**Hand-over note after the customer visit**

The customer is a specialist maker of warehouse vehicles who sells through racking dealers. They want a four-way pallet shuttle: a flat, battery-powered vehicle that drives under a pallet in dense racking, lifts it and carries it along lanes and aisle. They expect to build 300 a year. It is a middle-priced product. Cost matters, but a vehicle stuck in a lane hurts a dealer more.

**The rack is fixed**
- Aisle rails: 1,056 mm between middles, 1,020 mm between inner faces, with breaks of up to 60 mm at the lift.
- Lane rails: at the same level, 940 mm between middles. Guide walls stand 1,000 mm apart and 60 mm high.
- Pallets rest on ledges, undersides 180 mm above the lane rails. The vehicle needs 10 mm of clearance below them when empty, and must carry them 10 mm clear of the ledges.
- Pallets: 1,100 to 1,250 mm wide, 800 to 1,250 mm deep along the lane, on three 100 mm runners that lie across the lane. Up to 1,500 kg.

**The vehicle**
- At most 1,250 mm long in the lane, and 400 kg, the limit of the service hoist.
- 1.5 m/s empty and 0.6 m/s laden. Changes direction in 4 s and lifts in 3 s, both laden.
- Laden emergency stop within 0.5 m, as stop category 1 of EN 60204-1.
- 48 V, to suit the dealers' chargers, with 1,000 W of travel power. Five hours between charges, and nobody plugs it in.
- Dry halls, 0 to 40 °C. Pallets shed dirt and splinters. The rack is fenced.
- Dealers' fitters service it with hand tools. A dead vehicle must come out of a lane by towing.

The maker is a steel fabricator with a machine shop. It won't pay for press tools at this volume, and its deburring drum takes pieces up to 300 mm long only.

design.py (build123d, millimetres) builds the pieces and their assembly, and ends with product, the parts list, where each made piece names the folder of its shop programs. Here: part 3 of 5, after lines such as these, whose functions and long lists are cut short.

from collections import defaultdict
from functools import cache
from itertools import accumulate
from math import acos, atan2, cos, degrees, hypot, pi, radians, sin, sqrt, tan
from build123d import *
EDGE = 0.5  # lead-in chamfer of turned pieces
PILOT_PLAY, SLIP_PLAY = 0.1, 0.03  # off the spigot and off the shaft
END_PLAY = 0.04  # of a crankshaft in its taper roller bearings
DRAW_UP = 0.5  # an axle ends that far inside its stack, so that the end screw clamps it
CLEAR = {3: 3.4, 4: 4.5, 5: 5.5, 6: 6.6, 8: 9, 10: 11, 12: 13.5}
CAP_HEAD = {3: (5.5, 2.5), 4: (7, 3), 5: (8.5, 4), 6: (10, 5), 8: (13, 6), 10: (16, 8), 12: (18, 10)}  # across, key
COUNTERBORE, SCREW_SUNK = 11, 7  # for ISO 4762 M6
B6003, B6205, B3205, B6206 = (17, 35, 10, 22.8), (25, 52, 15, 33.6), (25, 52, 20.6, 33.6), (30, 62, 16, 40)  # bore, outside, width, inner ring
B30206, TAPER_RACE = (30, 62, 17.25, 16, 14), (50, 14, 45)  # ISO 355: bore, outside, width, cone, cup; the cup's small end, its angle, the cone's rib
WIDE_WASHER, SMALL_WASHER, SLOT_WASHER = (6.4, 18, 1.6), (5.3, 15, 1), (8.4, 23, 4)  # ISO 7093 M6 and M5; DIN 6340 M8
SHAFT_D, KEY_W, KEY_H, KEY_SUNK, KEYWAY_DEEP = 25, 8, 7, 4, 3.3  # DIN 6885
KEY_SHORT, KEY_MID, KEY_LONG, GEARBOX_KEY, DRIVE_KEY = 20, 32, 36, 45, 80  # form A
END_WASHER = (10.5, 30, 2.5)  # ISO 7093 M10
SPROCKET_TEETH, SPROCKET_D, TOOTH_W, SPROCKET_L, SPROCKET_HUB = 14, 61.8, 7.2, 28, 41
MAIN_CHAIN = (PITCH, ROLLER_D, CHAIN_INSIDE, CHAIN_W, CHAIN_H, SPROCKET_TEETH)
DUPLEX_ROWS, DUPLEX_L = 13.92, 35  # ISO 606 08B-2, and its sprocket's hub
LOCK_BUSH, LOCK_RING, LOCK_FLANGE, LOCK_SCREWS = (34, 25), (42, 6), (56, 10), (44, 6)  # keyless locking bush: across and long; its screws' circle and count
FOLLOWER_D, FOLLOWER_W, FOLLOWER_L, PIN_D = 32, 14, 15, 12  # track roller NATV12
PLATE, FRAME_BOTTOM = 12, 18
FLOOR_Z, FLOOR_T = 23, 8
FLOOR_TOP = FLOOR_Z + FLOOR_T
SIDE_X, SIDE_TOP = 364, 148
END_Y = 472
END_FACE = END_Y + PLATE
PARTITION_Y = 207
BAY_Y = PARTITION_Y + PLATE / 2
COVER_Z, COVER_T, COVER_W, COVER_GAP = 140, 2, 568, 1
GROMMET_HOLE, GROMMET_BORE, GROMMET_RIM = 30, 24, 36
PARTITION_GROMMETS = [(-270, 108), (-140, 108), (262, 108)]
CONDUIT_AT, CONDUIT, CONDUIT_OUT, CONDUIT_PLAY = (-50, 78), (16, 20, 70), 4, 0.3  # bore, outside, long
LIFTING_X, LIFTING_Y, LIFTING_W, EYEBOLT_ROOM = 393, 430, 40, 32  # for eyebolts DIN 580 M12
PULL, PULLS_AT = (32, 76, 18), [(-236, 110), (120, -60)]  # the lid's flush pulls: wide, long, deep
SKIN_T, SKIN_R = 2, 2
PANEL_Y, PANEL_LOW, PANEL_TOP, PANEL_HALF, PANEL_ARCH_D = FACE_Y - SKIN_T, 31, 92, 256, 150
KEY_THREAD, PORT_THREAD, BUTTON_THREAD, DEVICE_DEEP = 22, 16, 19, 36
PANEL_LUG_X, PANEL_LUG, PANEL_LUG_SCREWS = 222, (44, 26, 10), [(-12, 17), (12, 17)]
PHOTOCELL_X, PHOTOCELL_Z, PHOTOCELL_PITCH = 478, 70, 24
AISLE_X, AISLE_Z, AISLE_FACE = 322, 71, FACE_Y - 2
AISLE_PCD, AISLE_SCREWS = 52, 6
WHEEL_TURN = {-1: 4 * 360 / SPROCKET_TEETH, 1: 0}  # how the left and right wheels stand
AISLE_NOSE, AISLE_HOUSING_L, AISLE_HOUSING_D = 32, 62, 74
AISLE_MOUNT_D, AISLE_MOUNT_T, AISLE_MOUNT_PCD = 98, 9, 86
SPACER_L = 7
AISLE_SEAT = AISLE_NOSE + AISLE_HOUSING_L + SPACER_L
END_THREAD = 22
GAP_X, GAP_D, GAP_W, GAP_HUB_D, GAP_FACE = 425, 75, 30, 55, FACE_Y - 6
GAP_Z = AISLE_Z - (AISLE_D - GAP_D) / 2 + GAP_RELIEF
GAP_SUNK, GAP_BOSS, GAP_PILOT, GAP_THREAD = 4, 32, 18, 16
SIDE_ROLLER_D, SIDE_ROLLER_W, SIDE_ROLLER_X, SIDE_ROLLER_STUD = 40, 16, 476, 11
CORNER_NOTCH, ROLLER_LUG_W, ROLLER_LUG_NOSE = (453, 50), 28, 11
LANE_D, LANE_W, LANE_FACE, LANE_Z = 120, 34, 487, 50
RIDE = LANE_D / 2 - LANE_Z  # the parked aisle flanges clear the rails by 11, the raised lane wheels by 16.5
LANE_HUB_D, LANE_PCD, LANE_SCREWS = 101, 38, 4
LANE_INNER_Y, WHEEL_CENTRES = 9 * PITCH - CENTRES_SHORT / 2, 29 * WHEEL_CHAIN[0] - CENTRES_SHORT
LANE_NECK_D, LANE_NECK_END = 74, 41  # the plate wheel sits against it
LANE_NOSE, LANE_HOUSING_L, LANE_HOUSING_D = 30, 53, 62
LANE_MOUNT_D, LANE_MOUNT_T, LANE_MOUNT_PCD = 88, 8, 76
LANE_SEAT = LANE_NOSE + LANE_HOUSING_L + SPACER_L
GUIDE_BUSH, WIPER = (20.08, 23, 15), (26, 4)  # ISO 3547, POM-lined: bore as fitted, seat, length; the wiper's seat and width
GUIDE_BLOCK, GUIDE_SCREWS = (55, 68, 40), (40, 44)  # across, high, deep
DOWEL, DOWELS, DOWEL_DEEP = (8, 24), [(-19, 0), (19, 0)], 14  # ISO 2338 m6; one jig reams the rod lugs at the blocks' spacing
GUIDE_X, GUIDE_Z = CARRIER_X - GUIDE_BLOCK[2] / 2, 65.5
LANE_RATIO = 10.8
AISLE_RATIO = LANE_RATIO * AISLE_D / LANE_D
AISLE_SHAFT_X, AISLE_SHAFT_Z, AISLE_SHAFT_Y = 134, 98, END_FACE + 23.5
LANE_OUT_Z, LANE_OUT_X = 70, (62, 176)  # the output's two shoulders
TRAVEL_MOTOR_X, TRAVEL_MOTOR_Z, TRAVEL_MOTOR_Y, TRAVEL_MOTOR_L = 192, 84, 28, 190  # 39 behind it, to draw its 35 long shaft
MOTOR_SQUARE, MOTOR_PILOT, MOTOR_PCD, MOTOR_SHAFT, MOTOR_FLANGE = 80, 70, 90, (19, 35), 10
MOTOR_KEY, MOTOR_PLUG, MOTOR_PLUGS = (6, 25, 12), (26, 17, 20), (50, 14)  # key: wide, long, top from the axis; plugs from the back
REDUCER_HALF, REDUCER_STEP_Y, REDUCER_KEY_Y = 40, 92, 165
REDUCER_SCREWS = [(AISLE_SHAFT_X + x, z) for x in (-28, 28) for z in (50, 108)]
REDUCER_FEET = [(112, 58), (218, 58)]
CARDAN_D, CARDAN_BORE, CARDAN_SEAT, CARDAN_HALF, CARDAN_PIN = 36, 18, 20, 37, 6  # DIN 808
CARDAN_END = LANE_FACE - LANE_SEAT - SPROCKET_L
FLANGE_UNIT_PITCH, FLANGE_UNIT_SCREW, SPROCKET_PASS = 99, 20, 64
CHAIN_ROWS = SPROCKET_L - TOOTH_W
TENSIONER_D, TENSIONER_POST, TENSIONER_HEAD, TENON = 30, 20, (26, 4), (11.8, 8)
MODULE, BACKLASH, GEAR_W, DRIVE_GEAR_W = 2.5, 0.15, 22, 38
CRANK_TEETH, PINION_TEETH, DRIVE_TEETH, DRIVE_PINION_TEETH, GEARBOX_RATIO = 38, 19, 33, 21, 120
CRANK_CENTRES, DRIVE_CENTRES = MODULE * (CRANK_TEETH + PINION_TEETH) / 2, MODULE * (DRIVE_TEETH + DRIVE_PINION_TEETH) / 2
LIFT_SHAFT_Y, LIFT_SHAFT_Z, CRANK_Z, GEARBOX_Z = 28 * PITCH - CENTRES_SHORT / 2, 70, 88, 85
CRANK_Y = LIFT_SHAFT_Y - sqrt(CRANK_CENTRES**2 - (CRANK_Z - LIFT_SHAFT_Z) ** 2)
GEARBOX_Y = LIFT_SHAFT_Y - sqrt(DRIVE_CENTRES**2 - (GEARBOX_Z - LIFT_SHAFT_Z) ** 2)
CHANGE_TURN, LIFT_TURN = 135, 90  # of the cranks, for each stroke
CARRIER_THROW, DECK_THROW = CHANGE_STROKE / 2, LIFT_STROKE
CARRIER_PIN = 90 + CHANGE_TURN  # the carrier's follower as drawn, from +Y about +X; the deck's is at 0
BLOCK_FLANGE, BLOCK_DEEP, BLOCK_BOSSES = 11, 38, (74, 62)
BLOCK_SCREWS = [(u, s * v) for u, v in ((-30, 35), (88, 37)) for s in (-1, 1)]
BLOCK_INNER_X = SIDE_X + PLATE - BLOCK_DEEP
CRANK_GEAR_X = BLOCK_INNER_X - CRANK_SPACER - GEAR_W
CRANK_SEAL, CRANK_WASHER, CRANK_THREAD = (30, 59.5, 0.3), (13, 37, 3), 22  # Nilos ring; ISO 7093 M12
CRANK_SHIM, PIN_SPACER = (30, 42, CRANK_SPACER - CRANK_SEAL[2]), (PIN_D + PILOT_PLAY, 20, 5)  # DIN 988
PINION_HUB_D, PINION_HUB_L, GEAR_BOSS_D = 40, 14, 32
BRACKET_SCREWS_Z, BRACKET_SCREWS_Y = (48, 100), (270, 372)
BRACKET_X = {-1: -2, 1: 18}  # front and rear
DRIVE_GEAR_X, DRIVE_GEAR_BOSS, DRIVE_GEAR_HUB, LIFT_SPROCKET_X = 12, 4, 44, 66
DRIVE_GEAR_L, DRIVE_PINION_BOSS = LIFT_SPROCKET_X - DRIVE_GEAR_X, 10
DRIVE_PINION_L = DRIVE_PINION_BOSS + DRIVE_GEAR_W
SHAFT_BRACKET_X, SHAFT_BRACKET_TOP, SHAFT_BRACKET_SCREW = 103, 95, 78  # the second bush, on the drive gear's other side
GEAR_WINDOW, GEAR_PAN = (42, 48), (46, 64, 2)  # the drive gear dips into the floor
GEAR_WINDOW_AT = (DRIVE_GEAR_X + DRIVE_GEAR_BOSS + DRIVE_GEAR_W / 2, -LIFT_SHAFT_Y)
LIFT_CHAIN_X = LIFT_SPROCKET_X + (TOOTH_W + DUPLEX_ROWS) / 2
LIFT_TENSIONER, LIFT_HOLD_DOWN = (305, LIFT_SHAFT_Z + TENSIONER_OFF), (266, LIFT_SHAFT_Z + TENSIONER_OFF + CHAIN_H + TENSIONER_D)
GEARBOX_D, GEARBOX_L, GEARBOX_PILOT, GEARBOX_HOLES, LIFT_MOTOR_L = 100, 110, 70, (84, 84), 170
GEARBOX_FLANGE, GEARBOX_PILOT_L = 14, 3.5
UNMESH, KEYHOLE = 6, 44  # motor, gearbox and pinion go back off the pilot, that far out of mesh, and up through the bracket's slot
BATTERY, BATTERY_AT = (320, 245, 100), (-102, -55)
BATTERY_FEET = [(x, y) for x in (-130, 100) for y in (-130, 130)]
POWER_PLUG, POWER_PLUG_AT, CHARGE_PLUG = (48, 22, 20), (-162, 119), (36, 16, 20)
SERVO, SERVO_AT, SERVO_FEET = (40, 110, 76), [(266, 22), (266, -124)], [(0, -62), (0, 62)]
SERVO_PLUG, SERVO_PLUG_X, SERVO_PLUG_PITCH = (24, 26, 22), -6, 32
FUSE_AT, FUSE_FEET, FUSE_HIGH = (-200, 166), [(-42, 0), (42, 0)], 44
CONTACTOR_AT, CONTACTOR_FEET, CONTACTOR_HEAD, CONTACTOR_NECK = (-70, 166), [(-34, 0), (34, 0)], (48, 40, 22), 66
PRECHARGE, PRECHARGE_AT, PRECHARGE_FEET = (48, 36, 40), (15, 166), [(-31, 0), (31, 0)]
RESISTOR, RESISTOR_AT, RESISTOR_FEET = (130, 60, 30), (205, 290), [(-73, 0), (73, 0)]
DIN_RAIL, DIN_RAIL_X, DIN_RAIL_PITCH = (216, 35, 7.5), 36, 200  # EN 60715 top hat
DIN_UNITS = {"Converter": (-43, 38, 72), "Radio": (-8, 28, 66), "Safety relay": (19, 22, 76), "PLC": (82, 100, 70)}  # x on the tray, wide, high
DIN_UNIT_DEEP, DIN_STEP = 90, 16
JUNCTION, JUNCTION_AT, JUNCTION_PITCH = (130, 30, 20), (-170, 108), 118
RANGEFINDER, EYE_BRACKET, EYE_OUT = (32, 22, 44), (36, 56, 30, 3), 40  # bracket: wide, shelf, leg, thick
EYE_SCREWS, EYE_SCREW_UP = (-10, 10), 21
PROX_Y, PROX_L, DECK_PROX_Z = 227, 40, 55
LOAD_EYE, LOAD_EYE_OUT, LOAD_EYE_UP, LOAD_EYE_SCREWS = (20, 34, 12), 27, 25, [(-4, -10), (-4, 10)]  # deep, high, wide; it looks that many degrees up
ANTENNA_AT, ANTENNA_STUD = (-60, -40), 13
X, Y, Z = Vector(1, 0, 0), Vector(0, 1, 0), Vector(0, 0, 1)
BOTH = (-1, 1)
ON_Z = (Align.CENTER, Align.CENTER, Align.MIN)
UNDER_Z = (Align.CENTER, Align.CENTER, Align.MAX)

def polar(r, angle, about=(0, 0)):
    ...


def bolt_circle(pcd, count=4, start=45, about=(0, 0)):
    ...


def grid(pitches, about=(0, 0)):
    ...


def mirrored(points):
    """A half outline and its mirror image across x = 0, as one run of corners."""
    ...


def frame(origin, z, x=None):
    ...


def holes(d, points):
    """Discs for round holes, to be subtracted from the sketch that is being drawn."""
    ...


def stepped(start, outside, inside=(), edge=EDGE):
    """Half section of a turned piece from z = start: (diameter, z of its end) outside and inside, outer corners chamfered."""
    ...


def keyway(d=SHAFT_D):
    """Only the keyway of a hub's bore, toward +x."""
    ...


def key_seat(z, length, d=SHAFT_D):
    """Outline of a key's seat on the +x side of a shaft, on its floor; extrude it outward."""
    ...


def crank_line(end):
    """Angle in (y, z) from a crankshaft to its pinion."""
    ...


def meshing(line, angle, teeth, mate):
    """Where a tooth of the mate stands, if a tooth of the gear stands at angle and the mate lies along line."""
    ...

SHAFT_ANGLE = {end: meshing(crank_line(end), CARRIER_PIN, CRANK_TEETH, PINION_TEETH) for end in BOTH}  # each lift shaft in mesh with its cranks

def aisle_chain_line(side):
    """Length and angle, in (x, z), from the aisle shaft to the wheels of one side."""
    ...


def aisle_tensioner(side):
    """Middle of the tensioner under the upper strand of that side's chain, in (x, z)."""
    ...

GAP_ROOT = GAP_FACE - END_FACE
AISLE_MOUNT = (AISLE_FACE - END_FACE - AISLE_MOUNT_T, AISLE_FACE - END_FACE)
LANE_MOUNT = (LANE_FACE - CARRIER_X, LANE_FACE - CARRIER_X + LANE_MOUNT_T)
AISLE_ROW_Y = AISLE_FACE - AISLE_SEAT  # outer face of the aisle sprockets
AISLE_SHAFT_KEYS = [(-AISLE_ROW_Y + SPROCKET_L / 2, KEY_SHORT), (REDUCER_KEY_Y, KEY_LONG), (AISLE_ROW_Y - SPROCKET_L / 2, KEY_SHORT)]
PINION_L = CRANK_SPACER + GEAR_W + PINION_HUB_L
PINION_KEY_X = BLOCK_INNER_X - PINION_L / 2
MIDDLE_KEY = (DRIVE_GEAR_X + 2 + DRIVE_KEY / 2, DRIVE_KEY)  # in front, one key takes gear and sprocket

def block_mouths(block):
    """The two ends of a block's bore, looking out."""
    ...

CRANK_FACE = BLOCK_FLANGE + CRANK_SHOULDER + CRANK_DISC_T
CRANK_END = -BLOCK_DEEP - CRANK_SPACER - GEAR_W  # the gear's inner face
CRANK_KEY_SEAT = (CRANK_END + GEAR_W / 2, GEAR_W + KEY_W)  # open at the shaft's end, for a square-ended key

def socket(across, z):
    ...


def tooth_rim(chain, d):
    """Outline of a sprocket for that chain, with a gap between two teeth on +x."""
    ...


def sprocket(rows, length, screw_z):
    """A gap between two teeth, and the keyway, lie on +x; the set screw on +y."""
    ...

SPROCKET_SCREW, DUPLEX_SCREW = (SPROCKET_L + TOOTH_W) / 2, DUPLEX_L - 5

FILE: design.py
@cache
def make_duplex_sprocket():
    return sprocket([0, DUPLEX_ROWS], DUPLEX_L, DUPLEX_SCREW)


@cache
def make_timing_sprocket():
    """Bored plain for the locking bush."""
    with BuildPart() as part:
        for z in (0, DUPLEX_ROWS):
            extrude(Pos(0, 0, z) * tooth_rim(MAIN_CHAIN, SPROCKET_D), amount=TOOTH_W, dir=Z)
        Cylinder(SPROCKET_HUB / 2, DUPLEX_L, align=ON_Z)
        Hole(LOCK_BUSH[0] / 2)
    return part.part


@cache
def make_locking_bush():
    """z = 0 is the hub's face. Its six screws draw a slit taper into a slit sleeve, which grips shaft and hub; they are drawn as one"""
    back = LOCK_RING[1] + LOCK_FLANGE[1]
    with BuildPart() as part:
        revolve(stepped(-LOCK_BUSH[1], [(LOCK_BUSH[0], 0), LOCK_RING, (LOCK_FLANGE[0], back)], [(SHAFT_D, back)]), Axis.Z)
        with Locations(*((x, y, back) for x, y in bolt_circle(*LOCK_SCREWS))):
            Cylinder(CAP_HEAD[6][0] / 2, 6, align=ON_Z)
        for x, y in bolt_circle(*LOCK_SCREWS):
            extrude(Pos(x, y) * socket(CAP_HEAD[6][1], back + 6), amount=-3.3, mode=Mode.SUBTRACT)
    return part.part


@cache
def make_chain(centres, first, second, rows=0, size=MAIN_CHAIN):
    """Round two sprockets at the origin and at (centres, 0), whose gaps lie at those angles; a duplex chain's rows lie that far apart.
    The strands are drawn straight, without the slack that the idler takes up"""
    pitch, roller, inside, wide, high, teeth = size
    r, tooth = pitch / 2 / sin(pi / teeth), 360 / teeth

    def wrap(phase, start, centre):
        angles = [start + (phase - start) % tooth + k * tooth for k in range(teeth // 2)]
        way = 1 if start > 0 else -1
        ends = [(centre + way * (pitch - r * radians(a)), way * s * r) for a, s in ((angles[0] - start, 1), (start + 180 - angles[-1], -1))]
        return [ends[0], *(polar(r, a, (centre, 0)) for a in angles), ends[1]]
    near, far = wrap(first, 90, 0), wrap(second, -90, centres)
    rollers = near + far
    for a, b in ((near[-1], far[0]), (far[-1], near[0])):
        links = round(abs(b[0] - a[0]) / pitch)
        rollers += [(a[0] + (b[0] - a[0]) * k / links, a[1]) for k in range(1, links)]
    plates = (wide - inside) / 2
    bands = [((inside + rows) / 2, plates), (-(wide + rows) / 2, plates)] + [((inside - rows) / 2, rows - inside)] * bool(rows)
    with BuildPart() as part:
        for z, thick in bands:  # the link plates are drawn as bands
            with BuildSketch(Plane.XY.offset(z)):
                with Locations((centres / 2, 0)):
                    SlotCenterToCenter(centres, 2 * r + high)
                    SlotCenterToCenter(centres, 2 * r - high, mode=Mode.SUBTRACT)
            extrude(amount=thick)
        extrude(holes(roller, rollers), amount=(inside + rows) / 2, both=True)
    return part.part

def cardan_fork(back):
    """Two ears along x round the joint's middle, on a hub that reaches back along -z."""
    with BuildPart(mode=Mode.PRIVATE) as part:
        with BuildSketch(Plane.YZ):
            SlotCenterPoint((0, -9), (0, 0), 18)
            with Locations((0, -14)):
                Rectangle(CARDAN_D, back - 14, align=(Align.CENTER, Align.MAX))
            Circle(5.05, mode=Mode.SUBTRACT)
        extrude(amount=CARDAN_D / 2, both=True)
        Box(22, CARDAN_D, 28, mode=Mode.SUBTRACT)
        Cylinder(CARDAN_D / 2, 2 * back, mode=Mode.INTERSECT)
    return part.part


def cardan_span(side):
    """Middles of the two joints of that side's cardan shaft."""
    return Vector(LANE_OUT_X[side > 0] + side * CARDAN_HALF, LANE_INNER_Y, LANE_OUT_Z), Vector(side * (CARDAN_END - CARDAN_HALF), LANE_INNER_Y, LANE_Z)


@cache
def make_cardan_yoke():
    with BuildPart() as part:
        add(cardan_fork(CARDAN_HALF))
        with Locations(frame((0, 0, -CARDAN_HALF), -Z)):
            Hole(CARDAN_BORE / 2, CARDAN_SEAT + 1)
        with Locations(frame((0, 0, CARDAN_SEAT / 2 - CARDAN_HALF), Y)):
            Hole(CARDAN_PIN / 2)
    return part.part


@cache
def make_cardan_cross():
    with BuildPart() as part:
        for turn in ((90, 0, 0), (0, 90, 0)):
            Cylinder(5, CARDAN_D - 2, rotation=turn)
            Cylinder(6.5, 21.9, rotation=turn)
        Box(15, 15, 15)
    return part.part


@cache
def make_cardan_sleeve(side):
    a, b = cardan_span(side)
    length = round((b - a).length) - 30
    with BuildPart() as part:
        add(cardan_fork(24))
        with Locations((0, 0, -24)):
            Cylinder(14, length - 24, align=UNDER_Z)
        extrude(socket(18.1, -length), amount=length - 26, mode=Mode.SUBTRACT)
    return part.part


@cache
def make_cardan_spline():
    with BuildPart() as part:
        add(cardan_fork(24))
        extrude(socket(18, -24), amount=-62)
    return part.part


@cache
def make_grommet():
    with BuildPart() as part:
        revolve(stepped(-2.5, [(GROMMET_RIM, 0), (GROMMET_HOLE, PLATE), (GROMMET_RIM, PLATE + 2.5)], [(GROMMET_BORE, PLATE + 2.5)], 1), Axis.Z)
    return part.part


@cache
def make_flush_pull():
    """A shut cup with a lip for the fingers. Its flange lies on z = 0, and two barbs catch under the lid."""
    wide, long, deep = PULL
    wall = 1.5
    with BuildPart() as part:
        with BuildSketch():
            RectangleRounded(wide + 8, long + 8, 6)
        extrude(amount=wall)
        with BuildSketch():
            RectangleRounded(wide, long, 3)
        extrude(amount=-deep)
        with BuildSketch(Plane.XZ):
            Polygon(*mirrored([(wide / 2, -COVER_T - 5), (wide / 2 + 0.6, -COVER_T)]), align=None)
        extrude(amount=long / 4, both=True)
        with BuildSketch():
            RectangleRounded(wide - 2 * wall, long - 2 * wall, wall)
        extrude(amount=wall - deep, mode=Mode.SUBTRACT)
        with BuildSketch():
            with Locations((-4, 0)):
                RectangleRounded(wide - 2 * wall - 8, long - 2 * wall, wall)
        extrude(amount=wall, mode=Mode.SUBTRACT)
    return part.part


# ---------------------------------------------------------------- bought: motors and reducers, their insides
@cache
def make_motor(length):
    """80 mm servo motor: flange at z = 0, then stator, brake and encoder; its two plugs are on +y."""
    with BuildPart() as part:
        with BuildSketch():
            RectangleRounded(MOTOR_SQUARE, MOTOR_SQUARE, 4)
            add(holes(CLEAR[6], bolt_circle(MOTOR_PCD)), mode=Mode.SUBTRACT)
        extrude(amount=-MOTOR_FLANGE)
        for start, end, across in ((0, length - 72, MOTOR_SQUARE), (length - 72, length - 70, MOTOR_SQUARE - 3), (length - 70, length - 28, MOTOR_SQUARE)):
            with BuildSketch(Plane.XY.offset(-start)):
                Rectangle(across, across)
                Rectangle(across - 2, across - 2, rotation=45, mode=Mode.INTERSECT)
            extrude(amount=start - end)
        revolve(stepped(-length, [(72, 28 - length)], edge=3), Axis.Z)
        Cylinder(MOTOR_PILOT / 2 - 0.02, 3, align=ON_Z)
        with Locations(*((0, MOTOR_SQUARE / 2 - 6, z - length) for z in MOTOR_PLUGS)):
            Box(*MOTOR_PLUG, align=(Align.CENTER, Align.MIN, Align.CENTER))
        revolve(stepped(9.9 - length, [(20.1, 75.9 - length), (45, -19.9), (20.1, 3)], edge=0), Axis.Z, mode=Mode.SUBTRACT)
    return part.part


@cache
def make_rotor(length):
    """With the key that it is sold with."""
    with BuildPart() as part:
        revolve(stepped(10 - length, [(20, 76 - length), (44, -20), (20, 3), MOTOR_SHAFT], edge=0), Axis.Z)
        with BuildSketch(Plane.YZ):
            with Locations((0, MOTOR_SHAFT[1] - 2 - MOTOR_KEY[1] / 2)):
                SlotOverall(MOTOR_KEY[1], MOTOR_KEY[0], rotation=90)
        extrude(amount=MOTOR_KEY[2])
    return part.part


def motor_bore():
    """Bore and keyway for a motor's shaft."""
    with BuildSketch(mode=Mode.PRIVATE) as sketch:
        Circle(MOTOR_SHAFT[0] / 2)
        Rectangle(MOTOR_KEY[2] + 0.3, MOTOR_KEY[0], align=(Align.MIN, Align.CENTER))
    return sketch.sketch_local


MOTOR_OFF = (TRAVEL_MOTOR_X - AISLE_SHAFT_X, TRAVEL_MOTOR_Z)
REDUCER_L = BAY_Y - PLATE - TRAVEL_MOTOR_Y
INPUT_STEPS, AISLE_OUT_STEPS = [(32, 40), (60, 60)], [(35, 40), (58, 60), (35, REDUCER_L - 1)]


def eased(steps):
    """The room in a case for a shaft of those steps."""
    big = max(d for d, _ in steps)
    turn = [d for d, _ in steps].index(big)
    return [(d + 0.1, z + (0.1 if k >= turn else -0.1)) for k, (d, z) in enumerate(steps)]


@cache
def make_travel_reducer():
    """The origin is at the body's z = 0 under the aisle shaft, in the motor's face."""
    along = lambda x, z: Plane((x, 0, z), X, Y)
    with BuildPart() as part:
        with Locations((-REDUCER_HALF, 0, FLOOR_TOP)):
            Box(REDUCER_HALF + MOTOR_OFF[0] + 46, REDUCER_STEP_Y - TRAVEL_MOTOR_Y, 101, align=Align.MIN)
            Box(2 * REDUCER_HALF, REDUCER_L, 90, align=Align.MIN)
        chamfer(edges().filter_by(Axis.X).group_by(Axis.Y)[-1].sort_by(Axis.Z)[0], 7)
        fillet(edges().filter_by(Axis.Y).filter_by(lambda e: e.center().Z > 100 and e.length > 60), 8)
        with BuildPart(mode=Mode.PRIVATE) as rooms:
            revolve(along(0, AISLE_SHAFT_Z) * stepped(0, eased([*AISLE_OUT_STEPS[:2], (35, REDUCER_L)]), edge=0), Axis((0, 0, AISLE_SHAFT_Z), Y))
            revolve(along(*MOTOR_OFF) * stepped(0, [(MOTOR_PILOT, 4), *eased(INPUT_STEPS)], edge=0), Axis((MOTOR_OFF[0], 0, MOTOR_OFF[1]), Y))
            with Locations(frame((0, LANE_INNER_Y - TRAVEL_MOTOR_Y, LANE_OUT_Z), X)):
                Cylinder(10.05, 2 * REDUCER_HALF)
                with Locations((0, 0, -28)):
                    Cylinder(22.05, 12.2)
        add(rooms.part, mode=Mode.SUBTRACT)
        for d, at, way, deep in reducer_taps():
            with Locations(frame(at, way)):
                Hole(d / 2, deep)
    return part.part


def reducer_taps():
    return ([(6, (x, 0, z), -Y, 14) for x, z in bolt_circle(MOTOR_PCD, about=MOTOR_OFF)] + [(8, (x - AISLE_SHAFT_X, REDUCER_L, z), Y, 18) for x, z in REDUCER_SCREWS]
            + [(8, (x - AISLE_SHAFT_X, y - TRAVEL_MOTOR_Y, FLOOR_TOP), -Z, 15) for x, y in REDUCER_FEET])


@cache
def make_reducer_input():
    with BuildPart() as part:
        revolve(stepped(5, INPUT_STEPS, edge=0), Axis.Z)
        extrude(motor_bore(), amount=MOTOR_SHAFT[1] + 1, mode=Mode.SUBTRACT)
    return part.part


@cache
def make_aisle_output():
    with BuildPart() as part:
        revolve(stepped(0, AISLE_OUT_STEPS, [(SHAFT_D, REDUCER_L - 1)], 0), Axis.Z)
        extrude(keyway(), amount=REDUCER_L, mode=Mode.SUBTRACT)
    return part.part


@cache
def make_lane_output():
    left, right = (x - AISLE_SHAFT_X for x in LANE_OUT_X)
    stub = CARDAN_BORE - SLIP_PLAY
    with BuildPart() as part:
        revolve(stepped(left - CARDAN_SEAT, [(stub, left), (20, -34), (44, -22), (20, right), (stub, right + CARDAN_SEAT)], edge=0), Axis.Z)
        with Locations(frame((0, 0, left - CARDAN_SEAT / 2), X), frame((0, 0, right + CARDAN_SEAT / 2), X)):
            Hole(CARDAN_PIN / 2)
    return part.part


GEARBOX_SHOULDER = DRIVE_GEAR_X + DRIVE_GEAR_BOSS - DRIVE_PINION_BOSS - BRACKET_X[-1]
GEARBOX_OUT = [(70, -8), (GEAR_BOSS_D, GEARBOX_SHOULDER), (SHAFT_D, GEARBOX_SHOULDER + DRIVE_PINION_L - DRAW_UP)]
GEARBOX_IN = [(32, 40 - GEARBOX_L), (70, -45.5)]


def gearbox_taps():
    return [(6, (x, y, -GEARBOX_L), -Z, 14) for x, y in bolt_circle(MOTOR_PCD)]


@cache
def make_lift_gearbox():
    with BuildPart() as part:
        revolve(stepped(20 - GEARBOX_L, [(GEARBOX_D - 8, -62), (GEARBOX_D - 10, -60), (GEARBOX_D - 2, 0), (GEARBOX_PILOT - SLIP_PLAY, GEARBOX_PILOT_L)]), Axis.Z)
        with BuildSketch():
            RectangleRounded(GEARBOX_D, GEARBOX_D, 6)
            add(holes(CLEAR[8], grid(GEARBOX_HOLES)), mode=Mode.SUBTRACT)
        extrude(amount=-GEARBOX_FLANGE)
        with BuildSketch(Plane.XY.offset(-GEARBOX_L)):
            RectangleRounded(MOTOR_SQUARE, MOTOR_SQUARE, 6)
        extrude(amount=20)
        revolve(stepped(-GEARBOX_L, [(MOTOR_PILOT, 4 - GEARBOX_L), (32.1, 39.9 - GEARBOX_L), (70.1, -7.9), (GEAR_BOSS_D + 0.1, GEARBOX_PILOT_L)], edge=0), Axis.Z, mode=Mode.SUBTRACT)
        for d, at, way, deep in gearbox_taps():
            with Locations(frame(at, way)):
                Hole(d / 2, deep)
    return part.part


@cache
def make_gearbox_input():
    with BuildPart() as part:
        revolve(stepped(5 - GEARBOX_L, GEARBOX_IN, edge=0), Axis.Z)
        extrude(Pos(0, 0, -GEARBOX_L) * motor_bore(), amount=MOTOR_SHAFT[1] + 1, mode=Mode.SUBTRACT)
    return part.part


@cache
def make_gearbox_output():
    end = GEARBOX_OUT[-1][1]
    with BuildPart() as part:
        revolve(stepped(-45, GEARBOX_OUT, edge=0), Axis.Z)
        with Locations((0, 0, end)):
            Hole(10 / 2, END_THREAD)
        extrude(key_seat(GEARBOX_SHOULDER + DRIVE_PINION_L / 2, GEARBOX_KEY), amount=KEY_H, dir=X, mode=Mode.SUBTRACT)
    return part.part


# ---------------------------------------------------------------- bought: electrics
FOOT_T = 3


def on_feet(size, foot, feet, screw):
    """A case on a foot plate."""
    with BuildPart(mode=Mode.PRIVATE) as part:
        Box(*size, align=ON_Z)
        fillet(edges().filter_by(Axis.Z), 4)
        with BuildSketch():
            RectangleRounded(*foot, 3)
            add(holes(CLEAR[screw], feet), mode=Mode.SUBTRACT)
        extrude(amount=FOOT_T)
    return part.part


@cache
def make_battery():
    """Two sunk handles; the power plug at the back, the charging plug at the front."""
    with BuildPart() as part:
        add(on_feet(BATTERY, (BATTERY[0] - 30, BATTERY[1] + 30), BATTERY_FEET, 6))
        with Locations((-90, 0, BATTERY[2]), (90, 0, BATTERY[2])):
            Box(44, 110, 16, align=UNDER_Z, mode=Mode.SUBTRACT)
            Box(10, 110, 6, align=UNDER_Z)
        with Locations((POWER_PLUG_AT[0] - BATTERY_AT[0], BATTERY[1] / 2, POWER_PLUG_AT[1] - FLOOR_TOP)):
            Box(*POWER_PLUG, align=(Align.CENTER, Align.MIN, Align.CENTER))
        with Locations((PARTITION_GROMMETS[1][0] - BATTERY_AT[0], -BATTERY[1] / 2, PARTITION_GROMMETS[1][1] - FLOOR_TOP)):
            Box(*CHARGE_PLUG, align=(Align.CENTER, Align.MAX, Align.CENTER))
    return part.part


@cache
def make_servo_drive():
    """Fins on one side, plugs along the top."""
    with BuildPart() as part:
        add(on_feet(SERVO, (SERVO[0], SERVO[1] + 26), SERVO_FEET, 5))
        with Locations((SERVO[0] / 2, 0, 8)), GridLocations(1, 10, 1, 10):
            Box(20, 5, SERVO[2], align=ON_Z, mode=Mode.SUBTRACT)
        with Locations((SERVO_PLUG_X, 0, SERVO[2])), GridLocations(1, SERVO_PLUG_PITCH, 1, 3):
            Box(*SERVO_PLUG, align=ON_Z)
    return part.part


@cache
def make_fuse_block():
    """One stud from the battery, and two ways: the drives' and the converter's."""
    with BuildPart() as part:
        add(on_feet((72, 34, 30), (96, 34), FUSE_FEET, 5))
        Box(56, 24, FUSE_HIGH, align=ON_Z)
        with Locations((10, 1, FUSE_HIGH)):
            Box(40, 2, 12, align=UNDER_Z, mode=Mode.SUBTRACT)
    return part.part


@cache
def make_contactor():
    with BuildPart() as part:
        add(on_feet((52, 44, 30), (82, 30), CONTACTOR_FEET, 5))
        Cylinder(21, CONTACTOR_NECK, align=ON_Z)
        with Locations((0, 0, CONTACTOR_NECK)):
            Box(*CONTACTOR_HEAD, align=ON_Z)
    return part.part


@cache
def make_precharge():
    return on_feet(PRECHARGE, (2 * PRECHARGE_FEET[1][0] + 12, PRECHARGE[1]), PRECHARGE_FEET, 5)


@cache
def make_brake_resistor():
    """In an aluminium case; the floor takes its heat."""
    return on_feet(RESISTOR, (2 * RESISTOR_FEET[1][0] + 16, RESISTOR[1]), RESISTOR_FEET, 5)


@cache
def make_din_rail():
    length, wide, high = DIN_RAIL
    with BuildPart() as part:
        with BuildSketch(Plane.YZ):
            Polygon(*mirrored([(13.5, 0), (13.5, high - 1), (wide / 2, high - 1), (wide / 2, high), (12.5, high), (12.5, 1)]), align=None)
        extrude(amount=length / 2, both=True)
        with Locations(*((s * DIN_RAIL_PITCH / 2, 0) for s in BOTH)):
            Hole(CLEAR[4] / 2)
    return part.part


@cache
def make_din_unit(name):
    """A control unit that clips on the rail: terminal steps at both ends, hooks under the rail's lips."""
    _, wide, high = DIN_UNITS[name]
    half, (_, rail, lip) = DIN_UNIT_DEEP / 2, DIN_RAIL
    with BuildPart() as part:
        with BuildSketch(Plane.YZ):
            Polygon(*mirrored([(rail / 2, lip), (rail / 2, lip - 1), (rail / 2 - 0.6, lip - 1), (rail / 2 + 1, 3), (half, 3), (half, high - DIN_STEP), (half - DIN_STEP, high - DIN_STEP), (half - DIN_STEP, high)]), align=None)
        extrude(amount=wide / 2, both=True)
    return part.part


@cache
def make_junction_box():
    with BuildPart() as part:
        with BuildSketch():
            RectangleRounded(*JUNCTION[:2], 5)
        extrude(amount=JUNCTION[2])
        with Locations(*((s * JUNCTION_PITCH / 2, 0, JUNCTION[2]) for s in BOTH)):
            CounterBoreHole(CLEAR[4] / 2, 4, 8)
    return part.part


@cache
def make_rangefinder():
    """It hangs under z = 0 and looks along +y."""
    wide, high, deep = RANGEFINDER
    with BuildPart() as part:
        Box(wide, deep, high, align=UNDER_Z)
        fillet(edges().filter_by(Axis.Y), 2)
        with Locations((-3, deep / 2, -high / 2)):
            Box(18, 4, 14, mode=Mode.SUBTRACT)
        with Locations(*((x, 0) for x in EYE_SCREWS)):
            Hole(4 / 2, 8)
    return part.part


@cache
def make_rangefinder_lens():
    with BuildPart() as part:
        with Locations((-3, RANGEFINDER[2] / 2 - 1, -RANGEFINDER[1] / 2)):
            Box(18, 2, 14)
    return part.part


@cache
def make_photocell():
    with BuildPart() as part:
        Box(16, PHOTOCELL_PITCH + 12, 15, align=ON_Z)
        with Locations(*(frame((0, s * PHOTOCELL_PITCH / 2, 0), -Z) for s in BOTH)):
            Hole(5 / 2, 10)
    return part.part


@cache
def make_load_sensor():
    """It lies on its side at z = 0 and looks along +x; its top, with the lens, is toward -y."""
    deep, high, wide = LOAD_EYE
    with BuildPart() as part:
        Box(*LOAD_EYE, align=ON_Z)
        fillet(edges().filter_by(Axis.Z), 1.5)
        with Locations((deep / 2, 6 - high / 2, wide / 2)):
            Box(1, 8, 8, mode=Mode.SUBTRACT)
        with Locations(*(frame(p, -Z) for p in LOAD_EYE_SCREWS)):
            Hole(3 / 2, 6)
    return part.part


@cache
def make_barrel_sensor(d):
    """Threaded all along; its face is at z = 0."""
    with BuildPart() as part:
        revolve(stepped(0, [(d, PROX_L - 4), (d - 2, PROX_L)]), Axis.Z)
    return part.part


def panel_device(thread, front):
    """Its threaded barrel goes through the panel at z = 0."""
    with BuildPart(mode=Mode.PRIVATE) as part:
        revolve(stepped(-DEVICE_DEEP, [(thread - 4, -14), (thread, 0), *front]), Axis.Z)
    return part.part


@cache
def make_key_switch():
    with BuildPart() as part:
        add(panel_device(KEY_THREAD, [(30, 5), (21, 9)]))
        with BuildSketch(Plane.XY.offset(9)):
            with Locations(polar(9, 45)):
                SlotOverall(36, 5, rotation=45)
        extrude(amount=5)
    return part.part


@cache
def make_stop_button():
    with BuildPart() as part:
        add(panel_device(KEY_THREAD, [(28, 3), (20, 7)]))
        revolve(stepped(7, [(30, 14)], edge=2), Axis.Z)
    return part.part


@cache
def make_start_button():
    return panel_device(BUTTON_THREAD, [(22, 2), (16, 3.5)])


@cache
def make_service_port():
    with BuildPart() as part:
        add(panel_device(PORT_THREAD, []))
        with BuildSketch():
            RectangleRounded(25, 21, 2)
        extrude(amount=3)
        with Locations((0, 0, 3)):
            Box(13, 9, 16, mode=Mode.SUBTRACT)
    return part.part


@cache
def make_antenna():
    with BuildPart() as part:
        revolve(stepped(-ANTENNA_STUD, [(12, 0), (46, 10)], edge=2), Axis.Z)
    return part.part


# ================================================================ layout: where each copy goes, what it moves with, and how it gets there
# Every screw and nut of the wheels, drives, carriers and decks is set with medium thread locker. Gears and chains are greased.
SIDE, END = {-1: "left", 1: "right"}, {-1: "front", 1: "rear"}
UP, RISE = Z * 220, Z * RIDE
places, bodies = defaultdict(list), defaultdict(list, frame=[])
joins, joints, loops, couples, followers, springs, order = [], [], [], [], [], [], []


def put(piece, at, body="frame"):
    places[piece].append(Pos(RISE) * at)
    bodies[body].append(name := f"{piece}-{len(places[piece])}")
    return name


def put_all(piece, ats, body="frame"):
    return [put(piece, at, body) for at in ats]


def way_of(at, local=Z):
    return (at * Pos(local)).position - at.position


def listed(v):
    return [round(c, 4) for c in v]


def point(at):
    """A point of the layout, in the product's frame."""
    return listed(Vector(at) + RISE)


def step(copies, *moves):
    """An assembly step; the moves lead from the copies' place out of the product."""
    copies = [copies] if isinstance(copies, str) else list(copies)
    if len(moves) == 1:
        return {"put": copies, "from": listed(moves[0].normalized()), "travel": round(moves[0].length, 1)}
    return {"put": copies, "path": [listed(m) for m in moves]}


def aside(name, steps, *moves):
    """A group that is built on the bench and then goes in as one."""
    return [{"group": name, "steps": steps}, step("@" + name, *moves)]


def first(*copies):
    return {"put": list(copies)}


def join(kind, copy, *others):
    joins.extend([copy, other, kind] for other in others)


def hinge(name, on, at, axis, moves=None, **more):
    joints.append({"name": name, "type": "hinge", "on": on, "moves": moves or name, "at": point(at), "axis": listed(axis), **more})


def slide(name, on, at, axis, travel, moves=None):
    joints.append({"name": name, "type": "slide", "on": on, "moves": moves or name, "at": point(at), "axis": listed(axis), "range": travel})


def bearing(size, at, seat, shaft, tight="outer inner", play=0):
    """Both rings, each on its body; seat and shaft are (copy, body), tight names the rings that are pressed, and the outer one sits deeper by the play."""
    rings = []
    for name, (mate, body), deeper in (("outer", seat, play), ("inner", shaft, 0)):
        rings.append(put(f"Bearing {size} {name}", at * Pos(0, 0, deeper), body))
        if name in tight:
            join("press", rings[-1], mate)
    return rings


def heads(at, points, z, out=1):
    """Frames for screws at those points of a piece, their heads toward its +z or -z."""
    return [at * frame((x, y, z), Z * out) for x, y in points]


def end_screw(at, z, body, screw="Screw M10x20"):
    """Washer and screw in the end of a 25 shaft."""
    way = way_of(at) * 80
    return [step(put("End washer", at * Pos(0, 0, z), body), way), step(put(screw, at * Pos(0, 0, z + END_WASHER[2]), body), way)]


def key(at, z, length, body, *then):
    return step(put(f"Key 8x7x{length}", at * Pos(0, 0, z), body), way_of(at, X) * (6 if then else 80), *then)


def set_screw(at, z, body):
    """In a hub, on its +y side."""
    return put("Set screw M6x8", at * frame((0, SHAFT_D / 2 + 8, z), Y), body)


def turned(angle):
    """A direction in the YZ plane, from +Y about +X."""
    return Y * cos(radians(angle)) + Z * sin(radians(angle))


def wall_x(x):
    return frame((x, 0, 0), X, Y)


def wall_y(y):
    """For a plate that stands across the vehicle, its middle at y."""
    return frame((0, y + PLATE / 2, 0), -Y, X)


def half_turn(side):
    return Rot(0, 0, 0 if side > 0 else 180)


def on_floor(at, z=FLOOR_TOP):
    return Pos(*at, z)


def wheel(kind, at, body, *before):
    """A hub, what is fitted to it before, and its tyre moulded on; gives hub, tyre and the bench steps."""
    hub, tyre = put(f"{kind} hub", at, body), put(f"{kind} tyre", at, body)
    join("overmould", tyre, hub)
    return hub, tyre, [first(hub), *before, step(tyre, way_of(at) * -60)]


def lay_frame():
    floor, pan = put("Floor", Pos(0, 0, FLOOR_Z)), put("Gear pan", Pos(*GEAR_WINDOW_AT, FLOOR_Z - GEAR_PAN[2]))
    partitions = put_all("Partition", [wall_y(end * PARTITION_Y) for end in BOTH])
    sides = put_all("Side plate", [half_turn(side) * wall_x(SIDE_X) for side in BOTH])
    ends = put_all("End plate", [wall_y(end * (END_Y + PLATE / 2)) for end in BOTH])
    order.extend([first(floor), step(pan, Z * -60), step(partitions, UP), step(sides[0], X * -60), step(sides[1], X * 60), step(ends[0], Y * -60), step(ends[1], Y * 60)])
    join("weld", floor, pan, *partitions, *sides, *ends)  # MAG, stitched
    for side, plate in zip(BOTH, sides):
        join("weld", plate, *partitions, *ends)
        lugs = put_all("Rod lug", [frame((side * GUIDE_X, end * PARTITION_Y, z), Z, X * side) for end in BOTH for z in (FRAME_BOTTOM, SIDE_TOP - PLATE)])
        lugs += put_all("Lifting lug", [frame((side * LIFTING_X, end * LIFTING_Y, SIDE_TOP - PLATE), Z, X * side) for end in BOTH])
        join("weld", plate, *lugs)
        order.append(step(lugs, X * side * 80))
    for end, plate in zip(BOTH, ends):
        lugs = put_all("Panel lug", [frame((s * PANEL_LUG_X, end * END_FACE, PANEL_LOW + SKIN_T), Z, X * end) for s in BOTH])
        lugs += put_all("Roller lug", [frame(side_roller_top(end, side), Z, X * side) for side in BOTH])
        join("weld", plate, *lugs)
        order.append(step(lugs, Y * end * 60))
    for end, partition, plate in zip(BOTH, partitions, ends):
        grommets = put_all("Grommet", [wall_y(end * PARTITION_Y) * Pos(*p) for p in PARTITION_GROMMETS])
        conduit = put("Conduit", frame((CONDUIT_AT[0], end * (END_FACE + CONDUIT_OUT), CONDUIT_AT[1]), Y * -end))
        join("snap", partition, *grommets)
        join("glue", plate, conduit)  # it takes the face's cables through the loop of the long aisle chain
        order.extend([step(grommets, Y * end * 18, UP), step(conduit, Y * end * 100)])


def side_roller_top(end, side):
    return Vector(side * SIDE_ROLLER_X, end * (END_Y + PLATE / 2), CORNER_NOTCH[1] - PLATE)


def lay_side_rollers():
    for end in BOTH:
        for side in BOTH:
            name, at = f"{END[end]} {SIDE[side]} side roller", frame(side_roller_top(end, side), -Z)
            order.append(step([put("Side roller stud", at), put("Side roller", at, name)], Z * -60))
            hinge(name, "frame", at.position, Z)


def lay_gap_wheels():
    for end in BOTH:
        for side in BOTH:
            name = f"{END[end]} {SIDE[side]} gap wheel"
            at, out = frame((side * GAP_X, end * GAP_FACE, GAP_Z), Y * -end, X), Y * end * 120
            pin = put("Gap pin", at)
            hub, _, steps = wheel("Gap", at, name)
            steps += [step(bearing("6003", at * Pos(0, 0, GAP_SUNK + k * B6003[2]), (hub, name), (pin, "frame"), "outer"), out) for k in (1, 0)]
            steps += [step(pin, -out), step(put("Gap washer", at * Pos(0, 0, GAP_SUNK - 2)), out), step(put("Button screw M8x16", at * frame((0, 0, GAP_SUNK - 2), -Z)), out)]
            order.extend([*aside(name, steps, out), step(put("Nut M16", at * Pos(0, 0, GAP_ROOT + PLATE)), Y * -end * 20, UP)])
            hinge(name, "frame", at.position, Y)


def lay_aisle_wheels():
    """Gives the sprocket of each axle."""
    sprockets = {}
    for end in BOTH:
        for side in BOTH:
            name, out = f"{END[end]} {SIDE[side]} aisle wheel", Y * end * 160
            origin, turn = (side * AISLE_X, end * AISLE_FACE, AISLE_Z), polar(1, WHEEL_TURN[side])
            fixed, at = frame(origin, Y * -end, X), frame(origin, Y * -end, (turn[0], 0, turn[1]))
            housing, axle = put("Aisle housing", fixed), put("Aisle axle", at, name)
            seats = [bearing("6206", fixed * Pos(0, 0, z), (housing, "frame"), (axle, name), "inner") for z in (AISLE_NOSE, AISLE_NOSE + AISLE_HOUSING_L - B6206[2])]
            seat = at * Pos(0, 0, AISLE_SEAT) if side < 0 else at * frame((0, 0, AISLE_SEAT + SPROCKET_L), -Z, X)
            sprockets[end, side] = put("Sprocket", seat, name)
            steps = [first(housing), step(seats[0], out), step(put("Aisle tube", at * Pos(0, 0, AISLE_NOSE + B6206[2]), name), -out),
                     step(seats[1], -out), step(axle, out), step(put("Aisle spacer", at * Pos(0, 0, AISLE_SEAT - SPACER_L), name), -out),
                     key(at, AISLE_SEAT + SPROCKET_L / 2, KEY_SHORT, name), step(sprockets[end, side], -out), *end_screw(at, AISLE_SEAT + SPROCKET_L, name)]
            order.extend([*aside(name + " axle", steps, out), step(put_all("Screw M6x20", heads(fixed, bolt_circle(AISLE_MOUNT_PCD), AISLE_MOUNT[0], -1)), out)])
            x, z = aisle_tensioner(side)
            order.extend(tension("Long", (x, end * END_Y, z), Y * -end, Z))
            order.extend([*aside(name, wheel("Aisle", at, name)[2], out), step(put_all("Black screw M6x20", heads(at, bolt_circle(AISLE_PCD, AISLE_SCREWS, 0), SCREW_SUNK, -1), name), out)])
            hinge(name, "frame", at.position, Y)
    return sprockets


def tension(kind, wall, out, along, body="frame"):
    """A tensioner at that point of a wall, its slot lying along that way."""
    at = frame(wall, out, along)
    behind = at * frame((0, 0, -PLATE), -Z, X)
    post, idler = put(f"{kind} post", at, body), put(f"{kind} idler", at, body)
    return [*aside(post + " tensioner", [first(post), step(idler, out * -90)], out * (TENON[1] + 2), UP),
            step(put("Slot washer", behind, body), out * -40), step(put("Bolt M8x25", behind * Pos(0, 0, SLOT_WASHER[2]), body), out * -40)]


def motor(kind, at, body, turn=0):
    """Gives the stator, turned so that its plugs are free, with the rotor; and the frames of the flange's four screws."""
    return [put(f"{kind} motor", at * Rot(0, 0, turn)), put(f"{kind} rotor", at, body)], heads(at, bolt_circle(MOTOR_PCD), -MOTOR_FLANGE, -1)


def follower(name, at, pin, crank, body):
    """A track roller, and the pin that is pressed through it into that crank."""
    inner, roller, pin = put("Follower inner", at, body), put("Follower roller", at, name), put(pin, at * Pos(0, 0, FOLLOWER_L), body)
    join("press", pin, crank)
    hinge(name, body, at.position, X)
    return roller, [step([inner, roller], way_of(at) * 60), step(pin, way_of(at) * 60)]


LIFT_RATIO = GEARBOX_RATIO * DRIVE_TEETH / DRIVE_PINION_TEETH * CRANK_TEETH / PINION_TEETH


def bracket(piece, at, shaft_at, flange_x, way):
    """A lift bracket with its bush, whose flange faces that way along the shaft; gives the bench steps."""
    plate, bush = put(piece, at), put("Shaft bush", shaft_at * frame((0, 0, flange_x), Z * way))
    join("press", bush, plate)
    return [first(plate), step(bush, X * way * 60)]


def lay_lift_shaft(end):
    """Built on the bench with its brackets and lowered in; gives its sprocket, its drive gear and its two pinions."""
    name, wall = f"{END[end]} lift shaft", BRACKET_X[end]
    at = frame((0, end * LIFT_SHAFT_Y, LIFT_SHAFT_Z), X, turned(SHAFT_ANGLE[end]))
    stand = lambda x: wall_x(x) if end > 0 else frame((x + PLATE, 0, 0), -X, -Y)
    shaft = put("Rear lift shaft" if end > 0 else "Lift shaft", at, name)
    steps = [*bracket("Tensioner bracket" if end > 0 else "Gearbox bracket", stand(wall), at, wall + PLATE, 1), step(shaft, X * -420)]
    walls, gear = {wall: BRACKET_SCREWS_Z}, None
    if end > 0:
        seat = frame((LIFT_SPROCKET_X + DUPLEX_ROWS + TOOTH_W, LIFT_SHAFT_Y, LIFT_SHAFT_Z), X, turned(SHAFT_ANGLE[-1]))
        sprocket, lock = put("Timing sprocket", seat * Rot(180, 0, 0), name), put("Locking bush", seat, name)
        join("clamp", lock, shaft, sprocket)  # the rated load asks 131 N m of it
        steps += [*tension("Long", (wall + PLATE, *LIFT_TENSIONER), X, Z), *tension("Long", (wall + PLATE, *LIFT_HOLD_DOWN), X, Y), step(sprocket, X * 380), step(lock, X * 380)]
    else:
        seat = at * Pos(0, 0, LIFT_SPROCKET_X)
        gear, sprocket = put("Drive gear", at * Pos(0, 0, DRIVE_GEAR_X), name), put("Duplex sprocket", seat, name)
        steps += [key(at, *MIDDLE_KEY, name, X * 380), step(gear, X * 380), step(sprocket, X * 380), step(set_screw(seat, DUPLEX_SCREW, name), way_of(seat, Y) * 22, X * 380)]
        walls[SHAFT_BRACKET_X] = [SHAFT_BRACKET_SCREW]
        steps += aside("shaft bracket", bracket("Shaft bracket", stand(SHAFT_BRACKET_X), at, SHAFT_BRACKET_X, -1), X * 300)
    pinions = {}
    for side in BOTH:
        seat = at * frame((0, 0, side * BLOCK_INNER_X), Z * -side, X)
        pinions[side] = put("Pinion", seat, name)
        steps += [key(at, side * PINION_KEY_X, KEY_MID, name), step(pinions[side], X * side * 80), step(set_screw(seat, PINION_L - PINION_HUB_L / 2, name), way_of(seat, Y) * 22, X * side * 80)]
    order.extend(aside(name, steps, UP))
    order.append(step(put_all("Screw M8x25", [frame((x + PLATE / 2, end * (BAY_Y - PLATE), z), Y * -end) for x, heights in walls.items() for z in heights]), Y * -end * 28, X * 20, UP))
    order.append(step(put_all("Button screw M8x20", [frame((x + PLATE / 2, end * y, FLOOR_Z), -Z) for x in walls for y in BRACKET_SCREWS_Y]), Z * -60))
    hinge(name, "frame", at.position, X)
    return sprocket, gear, pinions

def lay_crank(end, side, pinion):
    """The block goes in first, from outside; the gear then slides on from inside, in plain view, and is pinned to the block for timing.
    Gives the roller that works the carrier and the one that works the deck."""
    corner, shaft, out = f"{END[end]} {SIDE[side]}", f"{END[end]} lift shaft", X * side * 160
    crank, centre = corner + " crank", Vector(side * (SIDE_X + PLATE), end * CRANK_Y, CRANK_Z)
    fixed, spin = frame(centre, X * side, turned(crank_line(end))), frame(centre, X * side, turned(CARRIER_PIN))
    inward = lambda z: spin * frame((0, 0, z), -Z)
    block, crankshaft = put("Crank block", fixed), put("Crankshaft", spin, crank)
    seats = [bearing("30206", fixed * frame((0, 0, z), Z * way), (block, "frame"), (crankshaft, crank), play=END_PLAY / 2) for z, way in ((BLOCK_FLANGE, -1), (-BLOCK_DEEP, 1))]
    outer, press_in = follower(corner + " carrier roller", spin * Pos(CARRIER_THROW, 0, CRANK_FACE), "Roller pin", crankshaft, crank)
    shaft_seat = bearing("6205", fixed * Pos(CRANK_CENTRES, 0, -BLOCK_DEEP), (block, "frame"), (None, shaft), "outer")  # a push fit on the h6 bar
    steps = [first(block), step(seats[0], out), step(put("Crank tube", spin * Pos(0, 0, B30206[3] - BLOCK_DEEP), crank), -out), step(seats[1], -out), step(shaft_seat, -out),
             step(put("Seal ring", spin * Pos(0, 0, BLOCK_FLANGE), crank), out), step(crankshaft, out), *press_in, step(put("Seal ring", inward(-BLOCK_DEEP), crank), -out),
             step(put("Shim ring", inward(-BLOCK_DEEP - CRANK_SEAL[2]), crank), -out), step(put("Key 8x7x22", spin * Pos(0, 0, CRANK_KEY_SEAT[0]), crank), -out)]
    order.extend([*aside(crank + " block", steps, out), step(put_all("Screw M8x20", heads(fixed, BLOCK_SCREWS, BLOCK_FLANGE)), out)])
    gear = put("Crank gear", frame((side * (CRANK_GEAR_X + GEAR_W / 2) - GEAR_W / 2, centre.Y, CRANK_Z), X, turned(CARRIER_PIN)), crank)
    pin = frame((side * CRANK_GEAR_X, centre.Y + DECK_THROW, CRANK_Z), X * -side, Y)
    inner, press_in = follower(corner + " deck roller", pin * Pos(0, 0, PIN_SPACER[2]), "Deck pin", gear, crank)
    off = X * -side * (GEAR_W + 2), UP
    order.extend([*aside(crank + " gear", [first(gear), step(put("Pin spacer", pin, crank), -out), *press_in], *off),
                  step(put("Crank washer", inward(CRANK_END), crank), X * -side, UP), step(put("Screw M12x20", inward(CRANK_END - CRANK_WASHER[2]), crank), X * -side * 45, UP)])
    if (end, side) == (-1, 1):
        hinge("lift", "frame", centre, X, crank, range=[-CHANGE_TURN, LIFT_TURN])
        couples.append({"follows": shaft, "drive": "lift", "ratio": -CRANK_TEETH / PINION_TEETH, "between": [pinion, gear]})
    else:
        hinge(crank, "frame", centre, X)
        couples.append({"follows": crank, "drive": shaft, "ratio": -PINION_TEETH / CRANK_TEETH, "between": [gear, pinion]})
    return outer, inner


def lay_lift_motor(gear):
    """Motor, gearbox and pinion go in and out from above as one, with the cranks and their timing left alone."""
    face = Vector(BRACKET_X[-1], -GEARBOX_Y, GEARBOX_Z)
    line = face - Vector(face.X, -LIFT_SHAFT_Y, LIFT_SHAFT_Z)
    case, spin = frame(face, X, Y), frame(face, X, turned(meshing(degrees(atan2(line.Z, line.Y)), SHAFT_ANGLE[-1], DRIVE_TEETH, DRIVE_PINION_TEETH)))
    parts = [put("Lift gearbox", case), put("Gearbox input", case, "lift rotor"), put("Gearbox output", spin, "lift gearbox")]
    pinion = put("Drive pinion", spin * Pos(0, 0, GEARBOX_SHOULDER), "lift gearbox")
    servo, screws = motor("Lift", case * Pos(0, 0, -GEARBOX_L), "lift rotor", -90)
    steps = [first(*parts), step(servo, X * -300), step(put_all("Screw M6x20", screws), X * -200), key(spin, GEARBOX_SHOULDER + DRIVE_PINION_L / 2, GEARBOX_KEY, "lift gearbox"),
             step(pinion, X * 80), *end_screw(spin, GEARBOX_SHOULDER + DRIVE_PINION_L, "lift gearbox", "Button screw M10x20")]
    order.extend(aside("lift motor", steps, X * -(GEARBOX_PILOT_L + EDGE), line.normalized() * UNMESH, UP))
    for s, clear in ((-1, 60), (1, 22)):  # past the lift shaft, or the gearbox
        order.append(step(put_all("Screw M8x25", heads(case, [p for p in grid(GEARBOX_HOLES) if p[0] * s > 0], -GEARBOX_FLANGE, -1)), X * -27, Y * s * clear, UP))
    hinge("lift gearbox", "frame", face, X)
    hinge("lift rotor", "frame", face, X)
    couples.extend([{"follows": "lift gearbox", "drive": "front lift shaft", "ratio": -DRIVE_TEETH / DRIVE_PINION_TEETH, "between": [pinion, gear]},
                    {"follows": "lift rotor", "drive": "lift gearbox", "ratio": GEARBOX_RATIO, "between": parts[1:], "unit": True}])


def lay_lift_drive():
    """Gives each corner's two rollers."""
    rollers, sprockets, gears = {}, {}, {}
    for end in BOTH:
        sprockets[end], gears[end], pinions = lay_lift_shaft(end)
        rollers.update({(end, side): lay_crank(end, side, pinions[side]) for side in BOTH})
    chain = put("Lift chain", frame((LIFT_CHAIN_X, -LIFT_SHAFT_Y, LIFT_SHAFT_Z), X, Y))
    couples.append({"follows": "rear lift shaft", "drive": "front lift shaft", "between": [sprockets[1], sprockets[-1]], "belt": chain})
    order.append({"put": [chain], "in_place": "opened"})
    lay_lift_motor(gears[-1])
    return rollers


def lay_travel_drive(wheel_sprockets):
    """Gives the reducer's lane output."""
    shaft_at = frame((AISLE_SHAFT_X, 0, AISLE_SHAFT_Z), Y, X)
    motor_at = frame((TRAVEL_MOTOR_X, TRAVEL_MOTOR_Y, TRAVEL_MOTOR_Z), Y, -X)
    lane_at = frame((AISLE_SHAFT_X, LANE_INNER_Y, LANE_OUT_Z), X, Z)
    case, into = put("Travel reducer", Pos(AISLE_SHAFT_X, TRAVEL_MOTOR_Y)), put("Reducer input", motor_at, "travel rotor")
    aisle, lane = put("Aisle output", shaft_at * Pos(0, 0, TRAVEL_MOTOR_Y), "aisle shaft"), put("Lane output", lane_at, "lane output")
    order.insert(order.index({"put": ["Lift chain-1"], "in_place": "opened"}), step([case, into, aisle, lane], UP))  # the lane output lies between the chain's strands
    order.append(step(put_all("Screw M8x25", [frame((x, BAY_Y, z), Y) for x, z in REDUCER_SCREWS]), Y * 30, UP))
    order.append(step(put_all("Button screw M8x20", [frame((*p, FLOOR_Z), -Z) for p in REDUCER_FEET]), Z * -60))
    shaft = put("Aisle shaft", shaft_at, "aisle shaft")
    order.extend(aside("aisle shaft", [first(shaft), key(shaft_at, *AISLE_SHAFT_KEYS[1], "aisle shaft")], Y * -1100))
    for end, (z, length) in zip(BOTH, AISLE_SHAFT_KEYS[::2]):
        seat = frame((AISLE_SHAFT_X, end * AISLE_ROW_Y, AISLE_SHAFT_Z), Y * -end, X)
        seat = seat if way_of(seat, Y).Z > 0 else seat * frame((0, 0, SPROCKET_L), -Z, X)
        twin = put("Twin sprocket", seat, "aisle shaft")
        unit_at = frame((AISLE_SHAFT_X, end * END_FACE, AISLE_SHAFT_Z), Y * end, X)
        ring_at = unit_at if way_of(unit_at, Y).Z > 0 else unit_at * Rot(0, 0, 180)
        unit = [put("Flange unit", unit_at), put("Flange unit ring", ring_at, "aisle shaft")]
        order.extend([key(shaft_at, z, length, "aisle shaft", X * 6, UP), step(twin, Y * end * 160), step(set_screw(seat, SPROCKET_L / 2, "aisle shaft"), UP), step(unit, Y * end * 100),
                      step(put_all("Screw M10x25", heads(unit_at, [(s * FLANGE_UNIT_PITCH / 2, 0) for s in BOTH], 13)), Y * end * 100), step(set_screw(ring_at, FLANGE_UNIT_SCREW, "aisle shaft"), UP)])
        for side in BOTH:
            y, along = end * (AISLE_ROW_Y - TOOTH_W / 2 - CHAIN_ROWS * (side > 0)), polar(1, aisle_chain_line(side)[1])
            chain = put("Long aisle chain" if side < 0 else "Short aisle chain", frame((AISLE_SHAFT_X, y, AISLE_SHAFT_Z), -Y, (along[0], 0, along[1])))
            couples.append({"follows": f"{END[end]} {SIDE[side]} aisle wheel", "drive": "aisle travel", "between": [wheel_sprockets[end, side], twin], "belt": chain})
            order.append({"put": [chain], "in_place": "opened"})
    servo, screws = motor("Travel", motor_at, "travel rotor")
    order.append(step(servo, Y * -(MOTOR_SHAFT[1] + 1), UP))
    for at in screws:  # the lower ones pass the aisle shaft, or the motor
        beside = [X * (15 if at.position.X > TRAVEL_MOTOR_X else -50)] * (at.position.Z < TRAVEL_MOTOR_Z)
        order.append(step(put("Screw M6x20", at), Y * -22, *beside, UP))
    hinge("lane travel", "frame", lane_at.position, X, "lane output")
    hinge("aisle travel", "frame", shaft_at.position, Y, "aisle shaft")
    hinge("travel rotor", "frame", motor_at.position, Y)
    couples.extend([{"follows": "aisle travel", "drive": "lane travel", "ratio": LANE_RATIO / AISLE_RATIO, "between": [aisle, lane], "unit": True},
                    {"follows": "travel rotor", "drive": "aisle travel", "ratio": AISLE_RATIO, "between": [into, aisle], "unit": True}])
    return lane


def bushed(piece, size, at, body, *rings):
    """A block with those rings, as (piece, depth), pressed into each end of its bore; gives the block and the bench steps."""
    block = put(piece, at, body)
    steps = [first(block)]
    for mouth in block_mouths(size):
        for name, deep in rings:
            pressed = put(name, at * mouth * frame((0, 0, -deep), -Z), body)
            join("press", pressed, block)
            steps.append(step(pressed, way_of(at * mouth) * 60))
    return block, steps


def guide_block(at, body):
    """Gives the bench steps. With the rated load a bush bears 20 MPa of the 70 that it is rated for."""
    block, steps = bushed("Guide block", GUIDE_BLOCK, at, body, ("Guide bush", WIPER[1]), ("Wiper", 0))
    dowels = put_all("Dowel", heads(at, DOWELS, -PLATE), body)
    join("press", block, *dowels)
    return [*steps, step(put("Grease nipple", at * frame((0, 0), -Z), body), way_of(at) * -60), step(dowels, way_of(at) * -60)]


def lay_cardan(side, output, wheel_body):
    """Gives the yoke on the wheel's axle."""
    a, b = cardan_span(side)
    along, name = (b - a).normalized(), f"{SIDE[side]} cardan"
    across = along.cross(Y)
    inner, outer = put("Cardan yoke", frame(a, X * side, Y), "lane output"), put("Cardan yoke", frame(b, X * -side, Y), wheel_body)
    parts = [inner, outer, put("Cardan cross", frame(a, along, Y), name + " inner cross"), put("Cardan cross", frame(b, along, Y), name + " outer cross"),
             put("Short cardan sleeve" if side > 0 else "Long cardan sleeve", frame(a, -along, across), name + " sleeve"), put("Cardan spline", frame(b, along, across), name + " spline")]
    pin = put("Spring pin", Pos(a - X * side * (CARDAN_HALF - CARDAN_SEAT / 2)), "lane output")
    join("press", pin, inner, output)  # both spring pins are drawn closed up, as they sit
    order.extend([step(parts, X * side * 520), step(pin, UP)])
    hinge(name + " inner cross", "lane output", a, Y, range=[-20, 20])
    hinge(name + " sleeve", name + " inner cross", a, across, range=[-20, 20])
    slide(name + " spline", name + " sleeve", b, along, [-3, 3])
    hinge(name + " outer cross", name + " spline", b, across, range=[-20, 20])
    loops.extend({"between": [name + " outer cross", wheel_body], "at": point(b + Y * ear * 14), "axis": listed(Y)} for ear in BOTH)
    return outer, b + X * side * (CARDAN_HALF - CARDAN_SEAT / 2)


def lay_lane_wheel(side, y, name, body):
    """Gives the bench steps, and the axle, its sprocket, the plate wheel and the tyre."""
    at, out = frame((side * LANE_FACE, y, LANE_Z), X * -side, Z), X * side * 160
    kind = {LANE_INNER_Y: "Cardan", -LANE_INNER_Y: "Driven"}.get(y, "Idle")
    housing, axle, sprocket = put("Lane housing", at, body), put(f"{kind} axle", at, name), None
    seats = [bearing(size, at * Pos(0, 0, z), (housing, body), (axle, name), "inner") for size, z in (("3205", LANE_NOSE), ("6205", LANE_NOSE + LANE_HOUSING_L - B6205[2]))]
    tube = put("Lane tube", at * Pos(0, 0, LANE_NOSE + B3205[2]), name)
    steps = [*aside(name + " axle", [first(housing), step(seats[0], out), step(tube, -out), step(seats[1], -out), step(axle, out)], -out),
             step(put_all("Screw M6x20", heads(at, bolt_circle(LANE_MOUNT_PCD), LANE_MOUNT[1]), body), -out)]
    if kind == "Idle":
        steps += end_screw(at, LANE_NOSE + LANE_HOUSING_L, name)
    else:
        sprocket = put("Sprocket", at * Pos(0, 0, LANE_SEAT), name)
        steps += [step(put("Lane spacer", at * Pos(0, 0, LANE_SEAT - SPACER_L), name), -out), key(at, LANE_SEAT + SPROCKET_L / 2, KEY_SHORT, name), step(sprocket, -out)]
    if kind == "Driven":
        steps += end_screw(at, LANE_SEAT + SPROCKET_L, name)
    plate = put("Plate wheel", at * Pos(0, 0, LANE_NECK_END), name)
    hub, tyre, bench = wheel("Lane", at, name, step(plate, -out))
    join("weld", hub, plate)  # TIG, in six stitches
    steps += [*aside(name, bench, out), step(put_all("Screw M6x20", heads(at, bolt_circle(LANE_PCD, LANE_SCREWS), SCREW_SUNK, -1), name), out)]
    hinge(name, body, at.position, X)
    return steps, (axle, sprocket, plate, tyre)
